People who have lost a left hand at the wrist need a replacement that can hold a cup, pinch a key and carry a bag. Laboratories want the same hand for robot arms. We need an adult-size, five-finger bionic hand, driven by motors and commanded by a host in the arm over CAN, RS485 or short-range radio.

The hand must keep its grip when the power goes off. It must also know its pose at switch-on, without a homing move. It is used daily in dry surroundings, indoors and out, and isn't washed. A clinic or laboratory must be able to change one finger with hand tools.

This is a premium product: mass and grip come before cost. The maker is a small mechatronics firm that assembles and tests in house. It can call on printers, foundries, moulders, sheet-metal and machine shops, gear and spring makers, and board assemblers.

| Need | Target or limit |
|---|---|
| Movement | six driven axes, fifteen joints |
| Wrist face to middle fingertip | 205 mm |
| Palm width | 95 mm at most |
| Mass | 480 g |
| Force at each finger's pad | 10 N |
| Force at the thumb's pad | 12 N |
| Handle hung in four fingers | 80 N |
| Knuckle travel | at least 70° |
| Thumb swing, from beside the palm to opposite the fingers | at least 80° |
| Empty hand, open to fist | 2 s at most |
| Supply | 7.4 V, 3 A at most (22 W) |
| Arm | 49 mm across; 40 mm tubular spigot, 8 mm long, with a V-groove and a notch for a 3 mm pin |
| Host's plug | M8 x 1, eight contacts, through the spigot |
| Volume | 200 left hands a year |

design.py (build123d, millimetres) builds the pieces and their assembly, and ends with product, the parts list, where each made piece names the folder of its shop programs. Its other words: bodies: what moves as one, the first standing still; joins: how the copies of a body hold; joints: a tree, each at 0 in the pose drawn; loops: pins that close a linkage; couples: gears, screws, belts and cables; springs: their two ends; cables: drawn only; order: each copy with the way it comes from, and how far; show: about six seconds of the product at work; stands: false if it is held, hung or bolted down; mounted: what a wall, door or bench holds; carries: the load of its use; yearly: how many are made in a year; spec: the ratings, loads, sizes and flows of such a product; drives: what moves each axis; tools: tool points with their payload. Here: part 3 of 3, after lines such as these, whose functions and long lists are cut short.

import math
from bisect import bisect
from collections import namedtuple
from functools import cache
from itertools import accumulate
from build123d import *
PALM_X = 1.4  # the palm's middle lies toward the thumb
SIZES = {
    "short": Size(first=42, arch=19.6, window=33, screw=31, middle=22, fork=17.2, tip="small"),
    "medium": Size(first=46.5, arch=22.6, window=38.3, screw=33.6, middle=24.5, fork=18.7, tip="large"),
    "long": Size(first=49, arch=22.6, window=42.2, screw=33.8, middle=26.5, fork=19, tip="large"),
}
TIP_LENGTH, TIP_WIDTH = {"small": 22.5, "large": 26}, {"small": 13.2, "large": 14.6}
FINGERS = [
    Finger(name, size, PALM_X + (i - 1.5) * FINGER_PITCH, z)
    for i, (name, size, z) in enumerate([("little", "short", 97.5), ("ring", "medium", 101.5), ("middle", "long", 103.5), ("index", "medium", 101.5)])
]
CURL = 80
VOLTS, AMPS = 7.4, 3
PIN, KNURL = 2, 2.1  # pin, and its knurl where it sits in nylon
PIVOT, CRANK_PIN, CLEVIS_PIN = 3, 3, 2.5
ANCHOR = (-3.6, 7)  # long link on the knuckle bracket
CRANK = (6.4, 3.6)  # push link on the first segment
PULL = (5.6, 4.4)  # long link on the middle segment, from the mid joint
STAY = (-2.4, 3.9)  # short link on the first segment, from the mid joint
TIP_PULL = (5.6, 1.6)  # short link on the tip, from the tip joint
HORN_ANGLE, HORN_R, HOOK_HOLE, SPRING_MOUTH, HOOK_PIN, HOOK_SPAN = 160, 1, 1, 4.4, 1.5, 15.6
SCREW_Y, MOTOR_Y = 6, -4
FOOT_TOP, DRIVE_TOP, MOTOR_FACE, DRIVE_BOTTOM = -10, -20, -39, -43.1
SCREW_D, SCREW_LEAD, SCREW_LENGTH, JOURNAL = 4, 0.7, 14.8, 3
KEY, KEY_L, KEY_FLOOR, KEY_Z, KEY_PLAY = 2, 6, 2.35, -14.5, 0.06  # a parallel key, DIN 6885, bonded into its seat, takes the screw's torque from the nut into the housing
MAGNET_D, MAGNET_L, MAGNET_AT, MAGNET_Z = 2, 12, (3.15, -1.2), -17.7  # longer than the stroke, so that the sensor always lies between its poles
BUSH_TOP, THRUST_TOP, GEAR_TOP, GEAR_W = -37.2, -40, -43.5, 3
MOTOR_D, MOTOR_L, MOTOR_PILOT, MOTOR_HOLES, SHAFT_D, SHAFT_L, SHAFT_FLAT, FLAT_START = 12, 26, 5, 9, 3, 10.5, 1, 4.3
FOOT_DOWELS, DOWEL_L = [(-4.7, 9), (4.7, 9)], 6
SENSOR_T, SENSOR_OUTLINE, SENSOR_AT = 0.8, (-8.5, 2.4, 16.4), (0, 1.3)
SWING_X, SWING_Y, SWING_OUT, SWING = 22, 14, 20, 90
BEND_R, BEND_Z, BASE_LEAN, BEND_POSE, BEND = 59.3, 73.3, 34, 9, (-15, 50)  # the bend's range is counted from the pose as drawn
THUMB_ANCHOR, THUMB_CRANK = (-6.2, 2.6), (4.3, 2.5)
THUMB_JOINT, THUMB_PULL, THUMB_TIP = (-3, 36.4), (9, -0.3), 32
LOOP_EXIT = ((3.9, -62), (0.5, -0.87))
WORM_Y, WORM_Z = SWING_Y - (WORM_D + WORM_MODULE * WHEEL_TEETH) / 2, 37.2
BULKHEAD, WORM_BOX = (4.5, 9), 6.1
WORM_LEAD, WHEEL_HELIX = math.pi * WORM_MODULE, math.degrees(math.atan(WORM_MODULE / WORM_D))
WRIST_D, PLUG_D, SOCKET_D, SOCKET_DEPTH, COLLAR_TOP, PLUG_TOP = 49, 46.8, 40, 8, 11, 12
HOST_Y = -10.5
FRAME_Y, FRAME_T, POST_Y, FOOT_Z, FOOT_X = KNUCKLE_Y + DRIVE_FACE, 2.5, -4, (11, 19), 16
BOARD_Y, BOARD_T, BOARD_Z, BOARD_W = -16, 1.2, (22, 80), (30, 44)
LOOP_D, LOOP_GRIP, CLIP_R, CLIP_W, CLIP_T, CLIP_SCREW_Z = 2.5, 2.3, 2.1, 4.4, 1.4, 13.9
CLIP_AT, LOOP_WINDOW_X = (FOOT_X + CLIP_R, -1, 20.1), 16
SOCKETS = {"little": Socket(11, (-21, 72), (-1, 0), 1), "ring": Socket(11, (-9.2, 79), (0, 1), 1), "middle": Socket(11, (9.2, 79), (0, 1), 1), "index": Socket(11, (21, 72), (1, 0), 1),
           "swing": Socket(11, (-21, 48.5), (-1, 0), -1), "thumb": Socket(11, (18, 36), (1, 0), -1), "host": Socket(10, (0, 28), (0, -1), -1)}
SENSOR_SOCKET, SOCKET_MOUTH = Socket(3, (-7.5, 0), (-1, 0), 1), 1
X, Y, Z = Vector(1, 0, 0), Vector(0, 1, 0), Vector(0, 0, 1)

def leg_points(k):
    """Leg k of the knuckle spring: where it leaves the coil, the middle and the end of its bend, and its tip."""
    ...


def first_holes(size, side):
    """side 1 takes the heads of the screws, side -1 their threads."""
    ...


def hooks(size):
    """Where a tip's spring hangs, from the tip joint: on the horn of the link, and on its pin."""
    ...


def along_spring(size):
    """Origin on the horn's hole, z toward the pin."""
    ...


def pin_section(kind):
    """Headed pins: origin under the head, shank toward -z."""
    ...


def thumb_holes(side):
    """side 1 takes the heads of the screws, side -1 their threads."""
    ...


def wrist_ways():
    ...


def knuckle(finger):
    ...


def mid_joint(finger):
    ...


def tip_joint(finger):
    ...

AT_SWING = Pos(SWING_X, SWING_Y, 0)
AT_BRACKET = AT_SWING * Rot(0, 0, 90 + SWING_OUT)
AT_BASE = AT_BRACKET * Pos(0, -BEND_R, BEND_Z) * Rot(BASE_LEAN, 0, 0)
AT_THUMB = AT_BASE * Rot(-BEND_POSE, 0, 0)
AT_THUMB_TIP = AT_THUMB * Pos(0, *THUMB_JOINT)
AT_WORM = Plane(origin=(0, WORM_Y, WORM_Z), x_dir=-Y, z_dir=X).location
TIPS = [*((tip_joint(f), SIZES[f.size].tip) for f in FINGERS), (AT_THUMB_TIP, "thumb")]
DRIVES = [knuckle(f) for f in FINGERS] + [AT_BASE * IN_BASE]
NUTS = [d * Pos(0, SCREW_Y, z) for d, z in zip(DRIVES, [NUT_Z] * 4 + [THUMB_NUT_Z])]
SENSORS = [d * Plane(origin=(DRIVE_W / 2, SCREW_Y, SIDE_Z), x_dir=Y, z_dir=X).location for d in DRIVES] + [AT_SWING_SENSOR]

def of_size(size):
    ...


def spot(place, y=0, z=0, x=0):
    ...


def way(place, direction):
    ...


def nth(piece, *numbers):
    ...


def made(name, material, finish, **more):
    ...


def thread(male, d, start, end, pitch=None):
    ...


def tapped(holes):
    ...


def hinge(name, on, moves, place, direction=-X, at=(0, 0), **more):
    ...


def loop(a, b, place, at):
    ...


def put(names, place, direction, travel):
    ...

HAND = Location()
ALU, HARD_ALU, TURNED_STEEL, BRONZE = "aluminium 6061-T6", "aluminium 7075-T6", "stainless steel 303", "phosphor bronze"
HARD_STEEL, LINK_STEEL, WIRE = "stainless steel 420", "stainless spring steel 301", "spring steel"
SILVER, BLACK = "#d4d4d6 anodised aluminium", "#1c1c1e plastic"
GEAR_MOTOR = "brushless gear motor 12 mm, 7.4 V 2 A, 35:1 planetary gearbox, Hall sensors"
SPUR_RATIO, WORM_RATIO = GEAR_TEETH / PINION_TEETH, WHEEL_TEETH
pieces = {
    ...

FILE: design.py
    **made("Link screw", HARD_STEEL, "stainless steel", threads=[thread(True, 2, (0, 0, pin_section("stay")[-1][1]), (0, 0, pin_section("stay")[-4][1]))]),
    **made("Push link", BRONZE, "bronze"), **made("Thumb push link", BRONZE, "bronze"), **made("Thumb coupler", LINK_STEEL, "stainless steel"),
    **made("Gearcase", HARD_ALU, SILVER), **made("Gear cap", ALU, SILVER), **made("Swing bush", BRONZE, "bronze"), **made("Worm", HARD_STEEL, "stainless steel"),
    **made("Worm wheel", BRONZE, "bronze"), **made("Swing shaft", TURNED_STEEL, "stainless steel"),  # the shaft is non-magnetic, as it holds the sensor's magnet
    **made("Thumb bracket", HARD_ALU, SILVER), **made("Thumb carrier", HARD_ALU, SILVER),
    **made("Base shell back", "PA12", BLACK), **made("Base shell front", "PA12", BLACK), **made("Thumb shell front", ALU, SILVER),
    **made("Thumb shell back", ALU, SILVER, threads=tapped(thumb_holes(-1))), **made("Thumb tip", "PA12", BLACK), **made("Thumb pad", "rubber NBR", "black rubber"),
    **{name: {"bought": GEAR_MOTOR, "finish": "stainless steel", "grams": 13, "threads": [thread(False, 1.6, (s * MOTOR_HOLES / 2, 0, 0), (s * MOTOR_HOLES / 2, 0, -3)) for s in (1, -1)]}
       for name in ("Gear motor", "Swing motor")},
    **{name: {"bought": GEAR_MOTOR, "finish": "stainless steel", "grams": 0.8} for name in ("Motor shaft", "Swing motor shaft")},
    "Swing magnet": {"bought": "neodymium magnet 2.5 x 1.5, magnetised across its diameter", "finish": "nickel", "grams": 0.06},
    "Nut magnet": {"bought": f"neodymium rod magnet {MAGNET_D} x {MAGNET_L}, magnetised along its axis", "finish": "nickel", "grams": 0.28},
    "Nut key": {"bought": f"parallel key DIN 6885 A {KEY} x {KEY} x {KEY_L}", "finish": "steel", "grams": 0.17},
    "Host socket": {"bought": "M8 panel plug, 8 pins of 1.5 A, with leads", "finish": "nickel", "grams": 5, "threads": [thread(True, 8, (0, 0, 0), (0, 0, 6))]},
    "Cable clip": {"bought": f"nylon P-clip for {LOOP_D} mm cable", "finish": "black plastic", "material": "PA6", "grams": 0.1},
    "Standoff": {"bought": "hexagon standoff M2 x 12, male and female", "finish": "brass", "grams": 0.9,
                 "threads": [thread(True, 2, (0, 0, 0), (0, 0, -4)), thread(False, 2, (0, 0, POST_Y - BOARD_Y), (0, 0, POST_Y - BOARD_Y - 5))]},
    "Wrist set screw": {"bought": "cone point set screw ISO 4027 M3 x 4", "finish": "blackened steel", "threads": [thread(True, 3, (0, 0, 0), (0, 0, -2.8))]},
    "Pinion set screw": {"bought": "set screw ISO 4026 M2 x 2", "finish": "blackened steel", "threads": [thread(True, 2, (0, 0, 0), (0, 0, -2))]},
    "Spring pin": {"bought": "spring pin ISO 8752 1.5 x 8", "finish": "blackened steel", "grams": 0.07},
    **{name: {"bought": f"stainless hinge pin {PIN} x {length}, one end knurled", "finish": "blackened steel", "grams": 0.025 * length} for name, length in [("Link pin", 6), ("Tip pin", 12)]},
    **{name: {"bought": f"hardened dowel pin DIN 6325 {d} m6 x {length}", "finish": "steel", "grams": round(0.0062 * d * d * length, 2)} for name, d, length in [
        ("Clevis pin", CLEVIS_PIN, 5), ("Anchor pin", PIN, 12), ("Crank pin", CRANK_PIN, 10), ("Pull pin", PIN, DOWEL_L), ("Hook pin", HOOK_PIN, DOWEL_L), ("Foot dowel", PIN, DOWEL_L),
        ("Coupler pin", PIN, 8), ("Thumb dowel", PIN, 6), ("Carrier pin", PIN, 6), ("Wrist dowel", 3, DOWEL_L)]},
    **{name: {"bought": bought, "finish": "stainless steel", "grams": grams} for name, bought, grams in [
        ("Bearing outer ring", "open ball bearing 618/4 4 x 9 x 2.5", 0.4), ("Bearing inner ring", "open ball bearing 618/4 4 x 9 x 2.5", 0.25),
        ("Worm bearing outer ring", "ball bearing MR106 6 x 10 x 2.5", 0.4), ("Worm bearing inner ring", "ball bearing MR106 6 x 10 x 2.5", 0.2),
        ("Thrust bearing seat", "thrust ball bearing F3-8M 3 x 8 x 3.5", 0.55), ("Thrust bearing washer", "thrust ball bearing F3-8M 3 x 8 x 3.5", 0.3)]},
    **{name: {"bought": f"button head screw ISO 7380 M2 x {length}", "finish": "blackened steel", "threads": [thread(True, 2, (0, 0, 0), (0, 0, -length))]}
       for name, length in [("Carrier screw", 10), ("Base screw", 16), ("Arm screw", 8)]},
    **{name: {"bought": bought} for name, bought in [
        ("Cover screw", "ISO4762 M2x20"), ("Foot screw", "ISO10642 M3x8"), ("Board screw", "ISO7045 M2x4"), ("Frame screw", "ISO4762 M2x6"), ("Motor screw", "ISO4762 M1.6x4"), ("Gear nut", "ISO4032 M2"),
        ("Sensor screw", "ISO7045 M2x3"), ("Shell screw", "ISO7045 M1.6x6"), ("Gearcase screw", "ISO4762 M2x6"), ("Worm set screw", "ISO4026 M2x3"), ("Housing screw", "ISO10642 M2x5"),
        ("Clip screw", "ISO4762 M2x5"), ("Insert", "INSERT M2x4")]},
}
for size in SIZES:
    title = size.title()
    pieces |= {**made(f"{title} shell right", ALU, SILVER), **made(f"{title} shell left", ALU, SILVER, threads=tapped(first_holes(size, -1))), **made(f"{title} middle segment", "PA12", BLACK),
               **made(f"{title} knuckle link", LINK_STEEL, "stainless steel"), **made(f"{title} tip link", LINK_STEEL, "stainless steel")}
for size in TIP_LENGTH:
    pieces |= {**made(f"{size.title()} fingertip", "PA12", BLACK), **made(f"{size.title()} pad", "rubber NBR", "black rubber")}

# "press" on a dowel is the light drive fit of m6 in H7; what keeps it in is a blind hole at one end and a blind hole or a shell at the other
bodies, joins, joints, loops, couples, springs, drives, tools, order, hook = {"palm": []}, [], [], [], [], [], [], [], [], []


def screw_drive(n, name, on, push_link):
    """Enters drive n in the lists and gives the steps that build it, all but its link."""
    place, pair = DRIVES[n - 1], (2 * n - 1, 2 * n)
    c = {piece: f"{piece}-{n}" for piece in ("Drive housing", "Gear motor", "Motor shaft", "Pinion", "Pinion set screw", "Screw gear", "Gear nut", "Lead screw", "Screw bush",
                                             "Thrust bearing seat", "Thrust bearing washer", "Drive nut", "Nut key", "Clevis pin", "Nut magnet", "Sensor board")}
    pick = lambda *names: [c[piece] for piece in names]
    bodies[on] += pick("Drive housing", "Gear motor", "Screw bush", "Thrust bearing seat", "Sensor board") + nth("Motor screw", *pair) + nth("Sensor screw", *pair)
    bodies.update({f"{name} rotor": pick("Motor shaft", "Pinion", "Pinion set screw"), f"{name} screw": pick("Lead screw", "Screw gear", "Gear nut", "Thrust bearing washer"),
                   f"{name} nut": pick("Drive nut", "Nut key", "Clevis pin", "Nut magnet"), f"{name} push link": [push_link]})
    joins.extend([*pick(a, b), how] for a, b, how in [("Screw bush", "Drive housing", "press"), ("Nut key", "Drive nut", "glue"), ("Clevis pin", "Drive nut", "glue"), ("Nut magnet", "Drive nut", "glue"),
                                                      ("Thrust bearing seat", "Drive housing", "glue"), ("Gear nut", "Lead screw", "glue")])  # the nut is threadlocked
    joints.extend([{"name": f"{name} nut", "type": "slide", "on": on, "moves": f"{name} nut", "at": spot(NUTS[n - 1]), "axis": way(place, -Z)},
                   hinge(f"{name} push link", f"{name} nut", f"{name} push link", NUTS[n - 1]),
                   hinge(f"{name} screw", on, f"{name} screw", place, Z, (SCREW_Y, BUSH_TOP - 1)), hinge(f"{name} motor", on, f"{name} rotor", place, Z, (MOTOR_Y, MOTOR_FACE))])
    couples.extend([{"follows": f"{name} screw", "drive": f"{name} nut", "ratio": 360 / SCREW_LEAD, "between": pick("Lead screw", "Drive nut")},
                    {"follows": f"{name} motor", "drive": f"{name} screw", "ratio": -SPUR_RATIO, "between": pick("Pinion", "Screw gear")}])
    return [{"put": pick("Drive housing")}, put(c["Screw bush"], place, Z, 22), put(c["Lead screw"], place, Z, 32),
            put(pick("Thrust bearing seat", "Thrust bearing washer"), place, -Z, 10), put(c["Screw gear"], place, -Z, 8), put(c["Gear nut"], place, -Z, 5),
            put(pick("Gear motor", "Motor shaft"), place, Z, 32), put(nth("Motor screw", *pair), place, -Z, 12), put(c["Pinion"], place, -Z, 8), put(c["Pinion set screw"], place, X, 5),
            {"group": f"{name} rod", "steps": [{"put": pick("Drive nut")}, put(c["Nut key"], place, Y, 3), put(c["Nut magnet"], place, X, 3)]},
            put(f"@{name} rod", place, Z, 20),  # the nut is drawn in by turning the screw
            put(c["Sensor board"], place, X, 5), put(nth("Sensor screw", *pair), place, X, 8)]


def sprung_tip(n, tip, pad, link, link_body, body):
    """Enters tip n in the lists and gives the steps that build it; its spring is hooked to the link first, hung on its pin, and stretched as the link is pinned."""
    (place, size), (bush, pin, spring, hook_pin) = TIPS[n - 1], (f"{piece}-{n}" for piece in ("Tip bush", "Link pin", "Tip spring", "Hook pin"))
    bodies[body] = [tip, pad, bush, pin, spring, hook_pin]
    joins.extend([[pad, tip, "glue"], [bush, tip, "press"], [pin, tip, "press"], [hook_pin, tip, "glue"]])
    springs.append({"copy": spring, "from": [link_body, spot(place, *hooks(size)[0])], "to": [body, spot(place, *hooks(size)[1])]})
    down = place * along_spring(size)
    return [{"put": [tip]}, put(spring, down, -Z, 20), put(link, place, -Z, 10), put(hook_pin, place, X, 10), put(pin, place, X, 10), put(bush, place, X, 10), put(pad, place, Y, 8)]


order += [{"put": ["Frame-1"]}, put(["Swing motor-1", "Swing motor shaft-1"], HAND, -X, 35), put(nth("Motor screw", 11, 12), HAND, X, 12),
          put("Sensor board-6", HAND, Y, 5), put(nth("Sensor screw", 11, 12), HAND, Y, 8)]

# Thumb swing
bodies.update({"swing worm": ["Worm-1", "Swing motor shaft-1", "Worm set screw-1", "Worm bearing inner ring-1", "Bearing inner ring-1"],
               "thumb base": ["Thumb bracket-1", "Swing shaft-1", "Worm wheel-1", "Swing magnet-1", "Thumb carrier-1", "Coupler pin-1", "Base shell back-1", "Base shell front-1", "Spring pin-1",
                              *nth("Arm screw", 1, 2), *nth("Carrier pin", 1, 2), *nth("Pivot bush", 9, 10), *nth("Housing screw", 1, 2), *nth("Insert", 1, 2), *nth("Carrier screw", 1, 2, 3), *nth("Base screw", 1, 2)]})
joins += [[a, b, "press"] for a, b in [("Gear cap-1", "Gearcase-1"), ("Swing bush-1", "Gear cap-1"), ("Swing bush-2", "Gearcase-1"),
                                       ("Worm bearing outer ring-1", "Gearcase-1"), ("Bearing inner ring-1", "Worm-1"), ("Worm bearing inner ring-1", "Worm-1"), ("Spring pin-1", "Worm wheel-1"),
                                       ("Spring pin-1", "Swing shaft-1"), ("Carrier pin-1", "Thumb bracket-1"), ("Carrier pin-2", "Thumb bracket-1")]]
joins += [["Swing magnet-1", "Swing shaft-1", "glue"]]  # with its poles along the shaft's flats, so that the signal runs one way over the whole swing
joins += [["Bearing outer ring-1", "Gearcase-1", "glue"]]  # the ring is bonded with the worm's end play taken out
joins += [["Worm set screw-1", "Worm-1", "glue"]]  # threadlocked
joints += [hinge("thumb swing", "palm", "thumb base", AT_SWING, Z, (0, WORM_Z), range=[0, SWING]), hinge("swing worm", "palm", "swing worm", AT_WORM, Z, (0, SWING_X))]
couples += [{"follows": "swing worm", "drive": "thumb swing", "ratio": -WORM_RATIO, "between": ["Worm-1", "Worm wheel-1"]}]
drives += [{"joint": "thumb swing", "by": ["Swing motor-1", "Swing motor shaft-1"], "rated": 1.1, "peak": 1.3, "speed": 107}]

order += [{"group": "swing gear", "steps": [
    {"put": ["Gearcase-1"]}, put("Swing bush-2", HAND, -Z, 16), put(["Bearing outer ring-1", "Bearing inner ring-1"], HAND, -X, 25),
    {"group": "wheel", "steps": [{"put": ["Swing shaft-1"]}, put("Worm wheel-1", HAND, Z, 18), put("Spring pin-1", AT_BRACKET, Y, 10), put("Swing magnet-1", HAND, Z, 5)]}, put("@wheel", HAND, -Z, 22),
    {**put("Worm-1", HAND, -X, 25), "lead": WORM_LEAD, "at": spot(AT_WORM)}, put(["Worm bearing outer ring-1", "Worm bearing inner ring-1"], HAND, -X, 6),
    {"group": "cap", "steps": [{"put": ["Gear cap-1"]}, put("Swing bush-1", HAND, Z, 6)]}, put("@cap", HAND, -Z, 10),
    {"group": "bracket", "steps": [{"put": ["Thumb bracket-1"]}, put(nth("Carrier pin", 1, 2), AT_BRACKET, -X, 8)]}, put("@bracket", AT_BRACKET, -Y, 25), put(nth("Arm screw", 1, 2), AT_BRACKET, Y, 12)]},
    put("@swing gear", HAND, X, 15), put(nth("Gearcase screw", 1, 2, 3), HAND, X, 8), put("Worm set screw-1", HAND, -Y, 10)]

# Fingers
for n, f in enumerate(FINGERS, 1):
    size, tip_size, name, root, mid, end = f.size.title(), SIZES[f.size].tip, f.name, knuckle(f), mid_joint(f), tip_joint(f)
    right, left, middle, long_link, short_link = (f"{size} {piece}-{of_size(f.size).index(f) + 1}" for piece in ("shell right", "shell left", "middle segment", "knuckle link", "tip link"))
    tip, pad = (f"{tip_size.title()} {piece}-{of_size(tip_size).index(f) + 1}" for piece in ("fingertip", "pad"))
    housing, bracket, spring, push, pivot, anchor, crank, joint_screw, joint_bush, link_screw, pull_pin, tip_pin = (f"{piece}-{n}" for piece in (
        "Drive housing", "Knuckle bracket", "Knuckle spring", "Push link", "Knuckle pin", "Anchor pin", "Crank pin", "Joint screw", "Joint bush", "Link screw", "Pull pin", "Tip pin"))
    bushes, pull_bushes, dowels, screws = (nth(piece, 2 * n - 1, 2 * n) for piece in ("Pivot bush", "Pull bush", "Foot dowel", "Shell screw"))
    bodies.update({f"{name} first": [right, left, pivot, crank, joint_screw, link_screw, *screws], f"{name} middle": [middle, joint_bush, *pull_bushes, pull_pin, tip_pin],
                   f"{name} long link": [long_link], f"{name} short link": [short_link]})
    joins += [[a, b, "press"] for a, b in [*((bush, bracket) for bush in bushes), *((dowel, housing) for dowel in dowels), (pivot, left), (crank, left), (joint_bush, middle),
                                           *((bush, middle) for bush in pull_bushes), (tip_pin, middle)]]
    joins += [[pull_pin, bush, "glue"] for bush in pull_bushes]
    joins += [[anchor, bracket, "glue"], [link_screw, left, "glue"], [joint_screw, left, "glue"]]  # the screws are threadlocked
    joints += [hinge(f"{name} knuckle", "palm", f"{name} first", root, range=[0, CURL]), hinge(f"{name} mid joint", f"{name} first", f"{name} middle", mid),
               hinge(f"{name} tip joint", f"{name} middle", f"{name} tip", end), hinge(f"{name} long link", "palm", f"{name} long link", root, at=ANCHOR),
               hinge(f"{name} short link", f"{name} first", f"{name} short link", mid, at=STAY)]
    loops += [loop(f"{name} long link", f"{name} middle", mid, PULL), loop(f"{name} short link", f"{name} tip", end, TIP_PULL), loop(f"{name} push link", f"{name} first", root, CRANK)]
    springs += [{"copy": spring, "from": ["palm", spot(root * Pos(leg_points(0)[-1]))], "to": [f"{name} first", spot(root * Pos(leg_points(1)[-1]))]}]
    drives += [{"joint": f"{name} knuckle", "by": [f"Gear motor-{n}", f"Motor shaft-{n}"], "rated": 2.2, "peak": 2.5, "speed": 56}]
    tools += [{"on": pad, "at": spot(end, 8, TIP_LENGTH[tip_size] - 8), "payload_kg": 1}]
    hook += [right, left]
    order += [{"group": name, "steps": [
        *screw_drive(n, name, "palm", push), put(dowels, root, Z, 5),
        {"group": f"{name} knuckle", "steps": [
            {"put": [bracket]}, put(spring, root, Y, 12), put(bushes[0], root, X, 6), put(bushes[1], root, -X, 6), put(long_link, root, Z, 10), put(anchor, root, X, 14),
            {"group": f"{name} end", "steps": [
                *sprung_tip(n, tip, pad, short_link, f"{name} short link", f"{name} tip"),
                {"group": f"{name} middle segment", "steps": [{"put": [middle]}, put(pull_bushes[0], root, X, 5), put(pull_bushes[1], root, -X, 5), put(joint_bush, root, X, 10)]},
                put(f"@{name} middle segment", root, -Z - Y * 0.26, 35), put(tip_pin, root, X, 15)]},
            put(f"@{name} end", root, Z, 15), put(pull_pin, root, X, 10)]},
        put(f"@{name} knuckle", root, Z, 32), {"put": [push], "path": [way(root, Z * 1.6), way(root, Y * 10)]}, put(f"Clevis pin-{n}", root, X, 12),
        {"group": f"{name} half", "steps": [{"put": [left]}, put(crank, root, X, 8)]}, put(f"@{name} half", root, -X, 15), put(right, root, X, 12), put(screws, root, X, 12),
        put(pivot, root, X, 20), put(joint_screw, root, X, 16), put(link_screw, root, X, 16)]},
        put(f"@{name}", HAND, -Y, 30), put(nth("Frame screw", *range(4 * n - 3, 4 * n + 1)), HAND, Y, 10)]

# Wrist and board; every socket lies at an edge of the board, and is plugged with the board in place
joins += [["Wrist dowel-1", "Wrist plug-1", "glue"]]
order += [{"group": "wrist", "steps": [{"put": ["Wrist plug-1"]}, put("Wrist dowel-1", HAND, Z, 8), put("Host socket-1", HAND, -Z, 20),
                                       *(put(f"Wrist set screw-{k}", HAND, out, 6) for k, out in enumerate(wrist_ways(), 1))]},
          put("@wrist", HAND, -Z, 15), put(nth("Foot screw", 1, 2, 3), HAND, -Z, 18),
          put(nth("Standoff", 1, 2, 3), HAND, -Y, 18), put("Main board-1", HAND, -Y, 10), put(nth("Board screw", 1, 2, 3), HAND, -Y, 8)]

# Thumb
bodies.update({"thumb first": ["Thumb shell front-1", "Thumb shell back-1", "Thumb pivot pin-1", "Thumb crank pin-1", "Thumb dowel-1", "Joint screw-5", *nth("Shell screw", 9, 10)],
               "thumb coupler": ["Thumb coupler-1"]})
joins += [[a, b, "press"] for a, b in [("Pivot bush-9", "Thumb carrier-1"), ("Pivot bush-10", "Thumb carrier-1"),
                                       ("Insert-1", "Base shell front-1"), ("Insert-2", "Base shell front-1")]]  # the inserts are set with heat
joins += [[a, b, "glue"] for a, b in [("Coupler pin-1", "Thumb carrier-1"), ("Thumb dowel-1", "Thumb shell back-1"),
                                      ("Joint screw-5", "Thumb shell back-1")]]  # the screw is threadlocked
joints += [hinge("thumb bend", "thumb base", "thumb first", AT_THUMB, range=list(BEND)), hinge("thumb tip joint", "thumb first", "thumb tip", AT_THUMB_TIP),
           hinge("thumb coupler", "thumb base", "thumb coupler", AT_BASE, at=THUMB_ANCHOR)]
loops += [loop("thumb coupler", "thumb tip", AT_THUMB_TIP, THUMB_PULL), loop("thumb push link", "thumb first", AT_THUMB, THUMB_CRANK)]
drives += [{"joint": "thumb bend", "by": ["Gear motor-5", "Motor shaft-5"], "rated": 1.26, "peak": 1.44, "speed": 80}]
tools += [{"on": "Thumb pad-1", "at": spot(AT_THUMB_TIP, 9, THUMB_TIP - 10), "payload_kg": 1.2}]  # a force of 12 N
order += [{"group": "thumb", "steps": [
    {"put": ["Thumb carrier-1"]}, put("Pivot bush-9", AT_BASE, X, 6), put("Pivot bush-10", AT_BASE, -X, 6),
    {"group": "thumb drive", "steps": [*screw_drive(5, "thumb", "thumb base", "Thumb push link-1"), put("Thumb push link-1", DRIVES[4], Z, 8), put("Clevis pin-5", DRIVES[4], X, 8)]},
    {"put": ["@thumb drive"], "path": [way(DRIVES[4], move) for move in (-Z * 9, Y, -Z * 22)]}, put(nth("Housing screw", 1, 2), AT_BASE, -X, 8),
    {"group": "thumb end", "steps": sprung_tip(5, "Thumb tip-1", "Thumb pad-1", "Thumb coupler-1", "thumb coupler", "thumb tip")},
    put("@thumb end", AT_THUMB, Z, 15), put("Coupler pin-1", AT_BASE, X, 10),
    {"group": "thumb half", "steps": [{"put": ["Thumb shell back-1"]}, put(["Thumb pivot pin-1", "Thumb crank pin-1", "Thumb dowel-1"], AT_THUMB, X, 8)]},
    put("@thumb half", AT_THUMB, -X, 15), put("Thumb shell front-1", AT_THUMB, X, 12), put(nth("Shell screw", 9, 10), AT_THUMB, X, 12), put("Joint screw-5", AT_THUMB, X, 16)]},
    put("@thumb", AT_BASE, -X, 10), put(nth("Carrier screw", 1, 2), AT_BASE, -X, 12), put("Cable clip-1", HAND, X, 6), put("Clip screw-1", HAND, X, 8), put("Palm cover-1", HAND, Y, 40),
    {"group": "base shell", "steps": [{"put": ["Base shell front-1"]}, put(nth("Insert", 1, 2), AT_BASE, -X, 6)]},
    put("@base shell", AT_BASE, X, 12), put("Base shell back-1", AT_BASE, -X, 12), put(["Carrier screw-3", *nth("Base screw", 1, 2)], AT_BASE, -X, 18)]

order += [{"group": "back", "steps": [{"put": ["Back cover-1"]}, put("Rim strip-1", HAND, Y, 5)]}, put("@back", HAND, -Y, 30), put(nth("Cover screw", 1, 2, 3), HAND, Y, 45)]
joins += [["Rim strip-1", "Back cover-1", "glue"]]


def via(at, direction, place=HAND, body="palm"):
    return [body, spot(place * Pos(at)), way(place, Vector(direction).normalized())]


def plugged(name, aside=0):
    """The end of a lead in its socket, so far from the middle toward pin 1."""
    _, (x, z), (dx, dz), side = SOCKETS[name]
    x, z = x - 0.5 * dx + side * aside * dz, z - 0.5 * dz - side * aside * dx
    return via((PALM_X + x, BOARD_Y - BOARD_T / 2 - side * (BOARD_T / 2 + SOCKET_MOUTH), z), (-dx, 0, -dz))


def lead(d, finish, *through):
    return {"d": d, "finish": finish, "through": list(through)}


def from_motor(n, direction):
    return via((0, MOTOR_Y - MOTOR_D / 2 - 0.2, MOTOR_FACE + MOTOR_L - 1.2), direction, DRIVES[n - 1])


def from_sensor(n, direction=(-1, 0, 0), body="palm"):
    return via((SENSOR_SOCKET.at[0] + 0.5, 0, SENSOR_T + SOCKET_MOUTH), direction, SENSORS[n - 1], body)


# Rails
#   7.4 V, 3 A at most, from the host through the M8 plug (two pins a pole), a 3.5 A fuse and a reverse-polarity FET: six bridges of 12 A MOSFETs
#   7.4 V, switched on by the controller, for the six DRV8300 gate drivers; while it is off every gate is held low
#   3.3 V, 0.2 A, from the board's TPS62172: controller, CAN and RS485 transceivers, radio, Hall sensors
# Loads; each drive has one keyed plug of 11 pins
#   little, ring, middle, index and swing motor: bridges 1 to 4 and 6, 1.3 A rated and 1.5 A peak, each by an 8-core lead (three phases, 3.3 V, ground, three Halls)
#   their sensor boards: analogue inputs, each by a 3-core lead; the signal rises all along the stroke, so that the place is known at power-up, and the motor's Halls refine it
#   thumb motor and sensor: bridge 5 and an analogue input, by the 11-core loop
#   1.3 A in a winding of 2 ohms take 0.46 A from the rail, 2.8 A for all six; the controller shares out the 3 A
#   no brakes, as the screws and the worm lock themselves; the host's stop button cuts the 7.4 V
MOTOR_PINS, SENSOR_PINS = 1.2, -3.2
MOTOR_LEAD, SENSOR_LEAD, in_thumb = (1.5, "#b03024 plastic"), (0.9, "#e0b020 plastic"), {"place": AT_BASE, "body": "thumb base"}
cables = [
    *(lead(1.4, finish, via((x, HOST_Y, SOCKET_DEPTH + 8), Z), plugged("host", 1.4 * x))
      for finish, x in (("red plastic", -1.6), ("black plastic", 0), ("blue plastic", 1.6))),  # plus, minus, and the two buses
    lead(*MOTOR_LEAD, from_motor(1, (0, -0.5, -0.85)), via((-25.6, -17.1, 78), (0.3, -0.2, -1)), plugged("little", MOTOR_PINS)),
    lead(*MOTOR_LEAD, from_motor(2, (0, -0.75, -0.65)), plugged("ring", MOTOR_PINS)),
    lead(*MOTOR_LEAD, from_motor(3, (0, -0.65, -0.75)), plugged("middle", MOTOR_PINS)),
    lead(*MOTOR_LEAD, from_motor(4, (0, -0.45, -0.9)), via((29.2, -17, 77.4), (-0.1, -0.2, -1)), plugged("index", MOTOR_PINS)),
    lead(*MOTOR_LEAD, via((BULKHEAD[0] - MOTOR_L, WORM_Y - 4, WORM_Z + 1), -X), via((-28, -9, 42), (0, -0.77, 0.63)), plugged("swing", MOTOR_PINS)),
    lead(*SENSOR_LEAD, from_sensor(1), via((-18.1, -11.7, 62.1), (-0.5, -0.3, -0.7)), via((-25.2, -17.2, 62.4), (-0.2, -0.5, 0.8)), plugged("little", SENSOR_PINS)),
    lead(*SENSOR_LEAD, from_sensor(2), via((-1, -13.8, 77), (-0.35, -0.3, 0.9)), via((-5.4, -15.4, 83.6), (-0.9, -0.15, 0.35)), via((-10, -16.6, 82.4), (-0.6, -0.45, -0.65)), plugged("ring", SENSOR_PINS)),
    lead(*SENSOR_LEAD, from_sensor(3), via((17.8, -13.8, 79), (-0.35, -0.3, 0.9)), via((13, -16, 84.4), (-0.95, -0.1, 0.25)), via((8.4, -17, 82.6), (-0.6, -0.35, -0.7)), plugged("middle", SENSOR_PINS)),
    lead(*SENSOR_LEAD, from_sensor(4), via((35.6, -12.6, 72.6), (-0.55, -0.8, 0.1)), via((29, -16, 74.4), (-0.95, -0.25, 0.2)), plugged("index", SENSOR_PINS)),
    lead(*SENSOR_LEAD, from_sensor(6, (0, 1, 0.3)), via((8, 11.6, 52.5), (-1, 0, -0.45)), via((-5, 6, 46.6), (-0.7, -0.7, -0.05)), via((-22, -6.5, 45.4), (-0.85, -0.5, -0.05)),
         via((-27.2, -13.6, 47.4), (0.05, -0.7, 0.75)), plugged("swing", SENSOR_PINS)),
    lead(LOOP_D, "black rubber", via((5.6, -5.2, -17), (0.3, -0.1, -0.9), **in_thumb), via((6.7, -5, -30), (0, 0.1, -1), **in_thumb), via((5, -3.8, -46), (-0.3, 0.25, -0.9), **in_thumb),
         via((0, *LOOP_EXIT[0]), (0, *LOOP_EXIT[1]), **in_thumb), via((24, 15, 17.5), (-0.8, -0.6, 0)), via(CLIP_AT, -Y)),
    lead(1.2, "#b03024 plastic", via(CLIP_AT, -Y), via((19.5, -8.5, 23.5), (0.5, -0.45, 0.55)), via((24.6, -12.4, 30), (0.05, -0.3, 0.8)), plugged("thumb")),  # past the clip the cores lie side by side
    lead(*SENSOR_LEAD, from_sensor(5, (-0.6, 0.8, 0), "thumb base"), via((5.6, -5.2, -17), (-0.4, -0.5, 0.8), **in_thumb)),
]

product = {
    "name": "Five-finger bionic hand, left",
    "yearly": 200,
    "pieces": pieces, "bodies": bodies, "joins": joins, "joints": joints, "loops": loops, "couples": couples, "springs": springs, "drives": drives, "tools": tools, "cables": cables, "order": order,
    "stands": False, "mounted": ["Wrist plug-1"],
    "show": [{"move": {f"{f.name} knuckle": angle for f, angle in zip(FINGERS, (60, 50, 35, 20))}, "seconds": 1.1},
             {"move": {**{f"{f.name} knuckle": CURL - 5 for f in FINGERS}, "thumb bend": 35}, "seconds": 1},
             {"move": {**{f"{f.name} knuckle": 0 for f in FINGERS}, "thumb bend": 0}, "seconds": 1.4},
             {"move": {"thumb swing": 72}, "seconds": 0.7},
             {"move": {"thumb bend": 22, "index knuckle": 37, "middle knuckle": 37.5}, "seconds": 1},
             {"move": {"thumb bend": 0, "index knuckle": 0, "middle knuckle": 0, "thumb swing": 0}, "seconds": 1}],
    "carries": [{"on": hook, "newtons": 80, "way": [0, -1, 0]}],  # a handle that hangs in the four fingers
    "spec": {"size": [None, None, 205], "grams": 480, "volts": VOLTS, "watts": round(VOLTS * AMPS), "mates": [["Host socket-1", "M8x1"]],
             "loads": [{"on": tool["on"], "newtons": 10 * tool["payload_kg"], "way": way(place, -Y), "at": tool["at"]} for tool, place in zip(tools, [HAND] * 4 + [AT_THUMB])]},
}
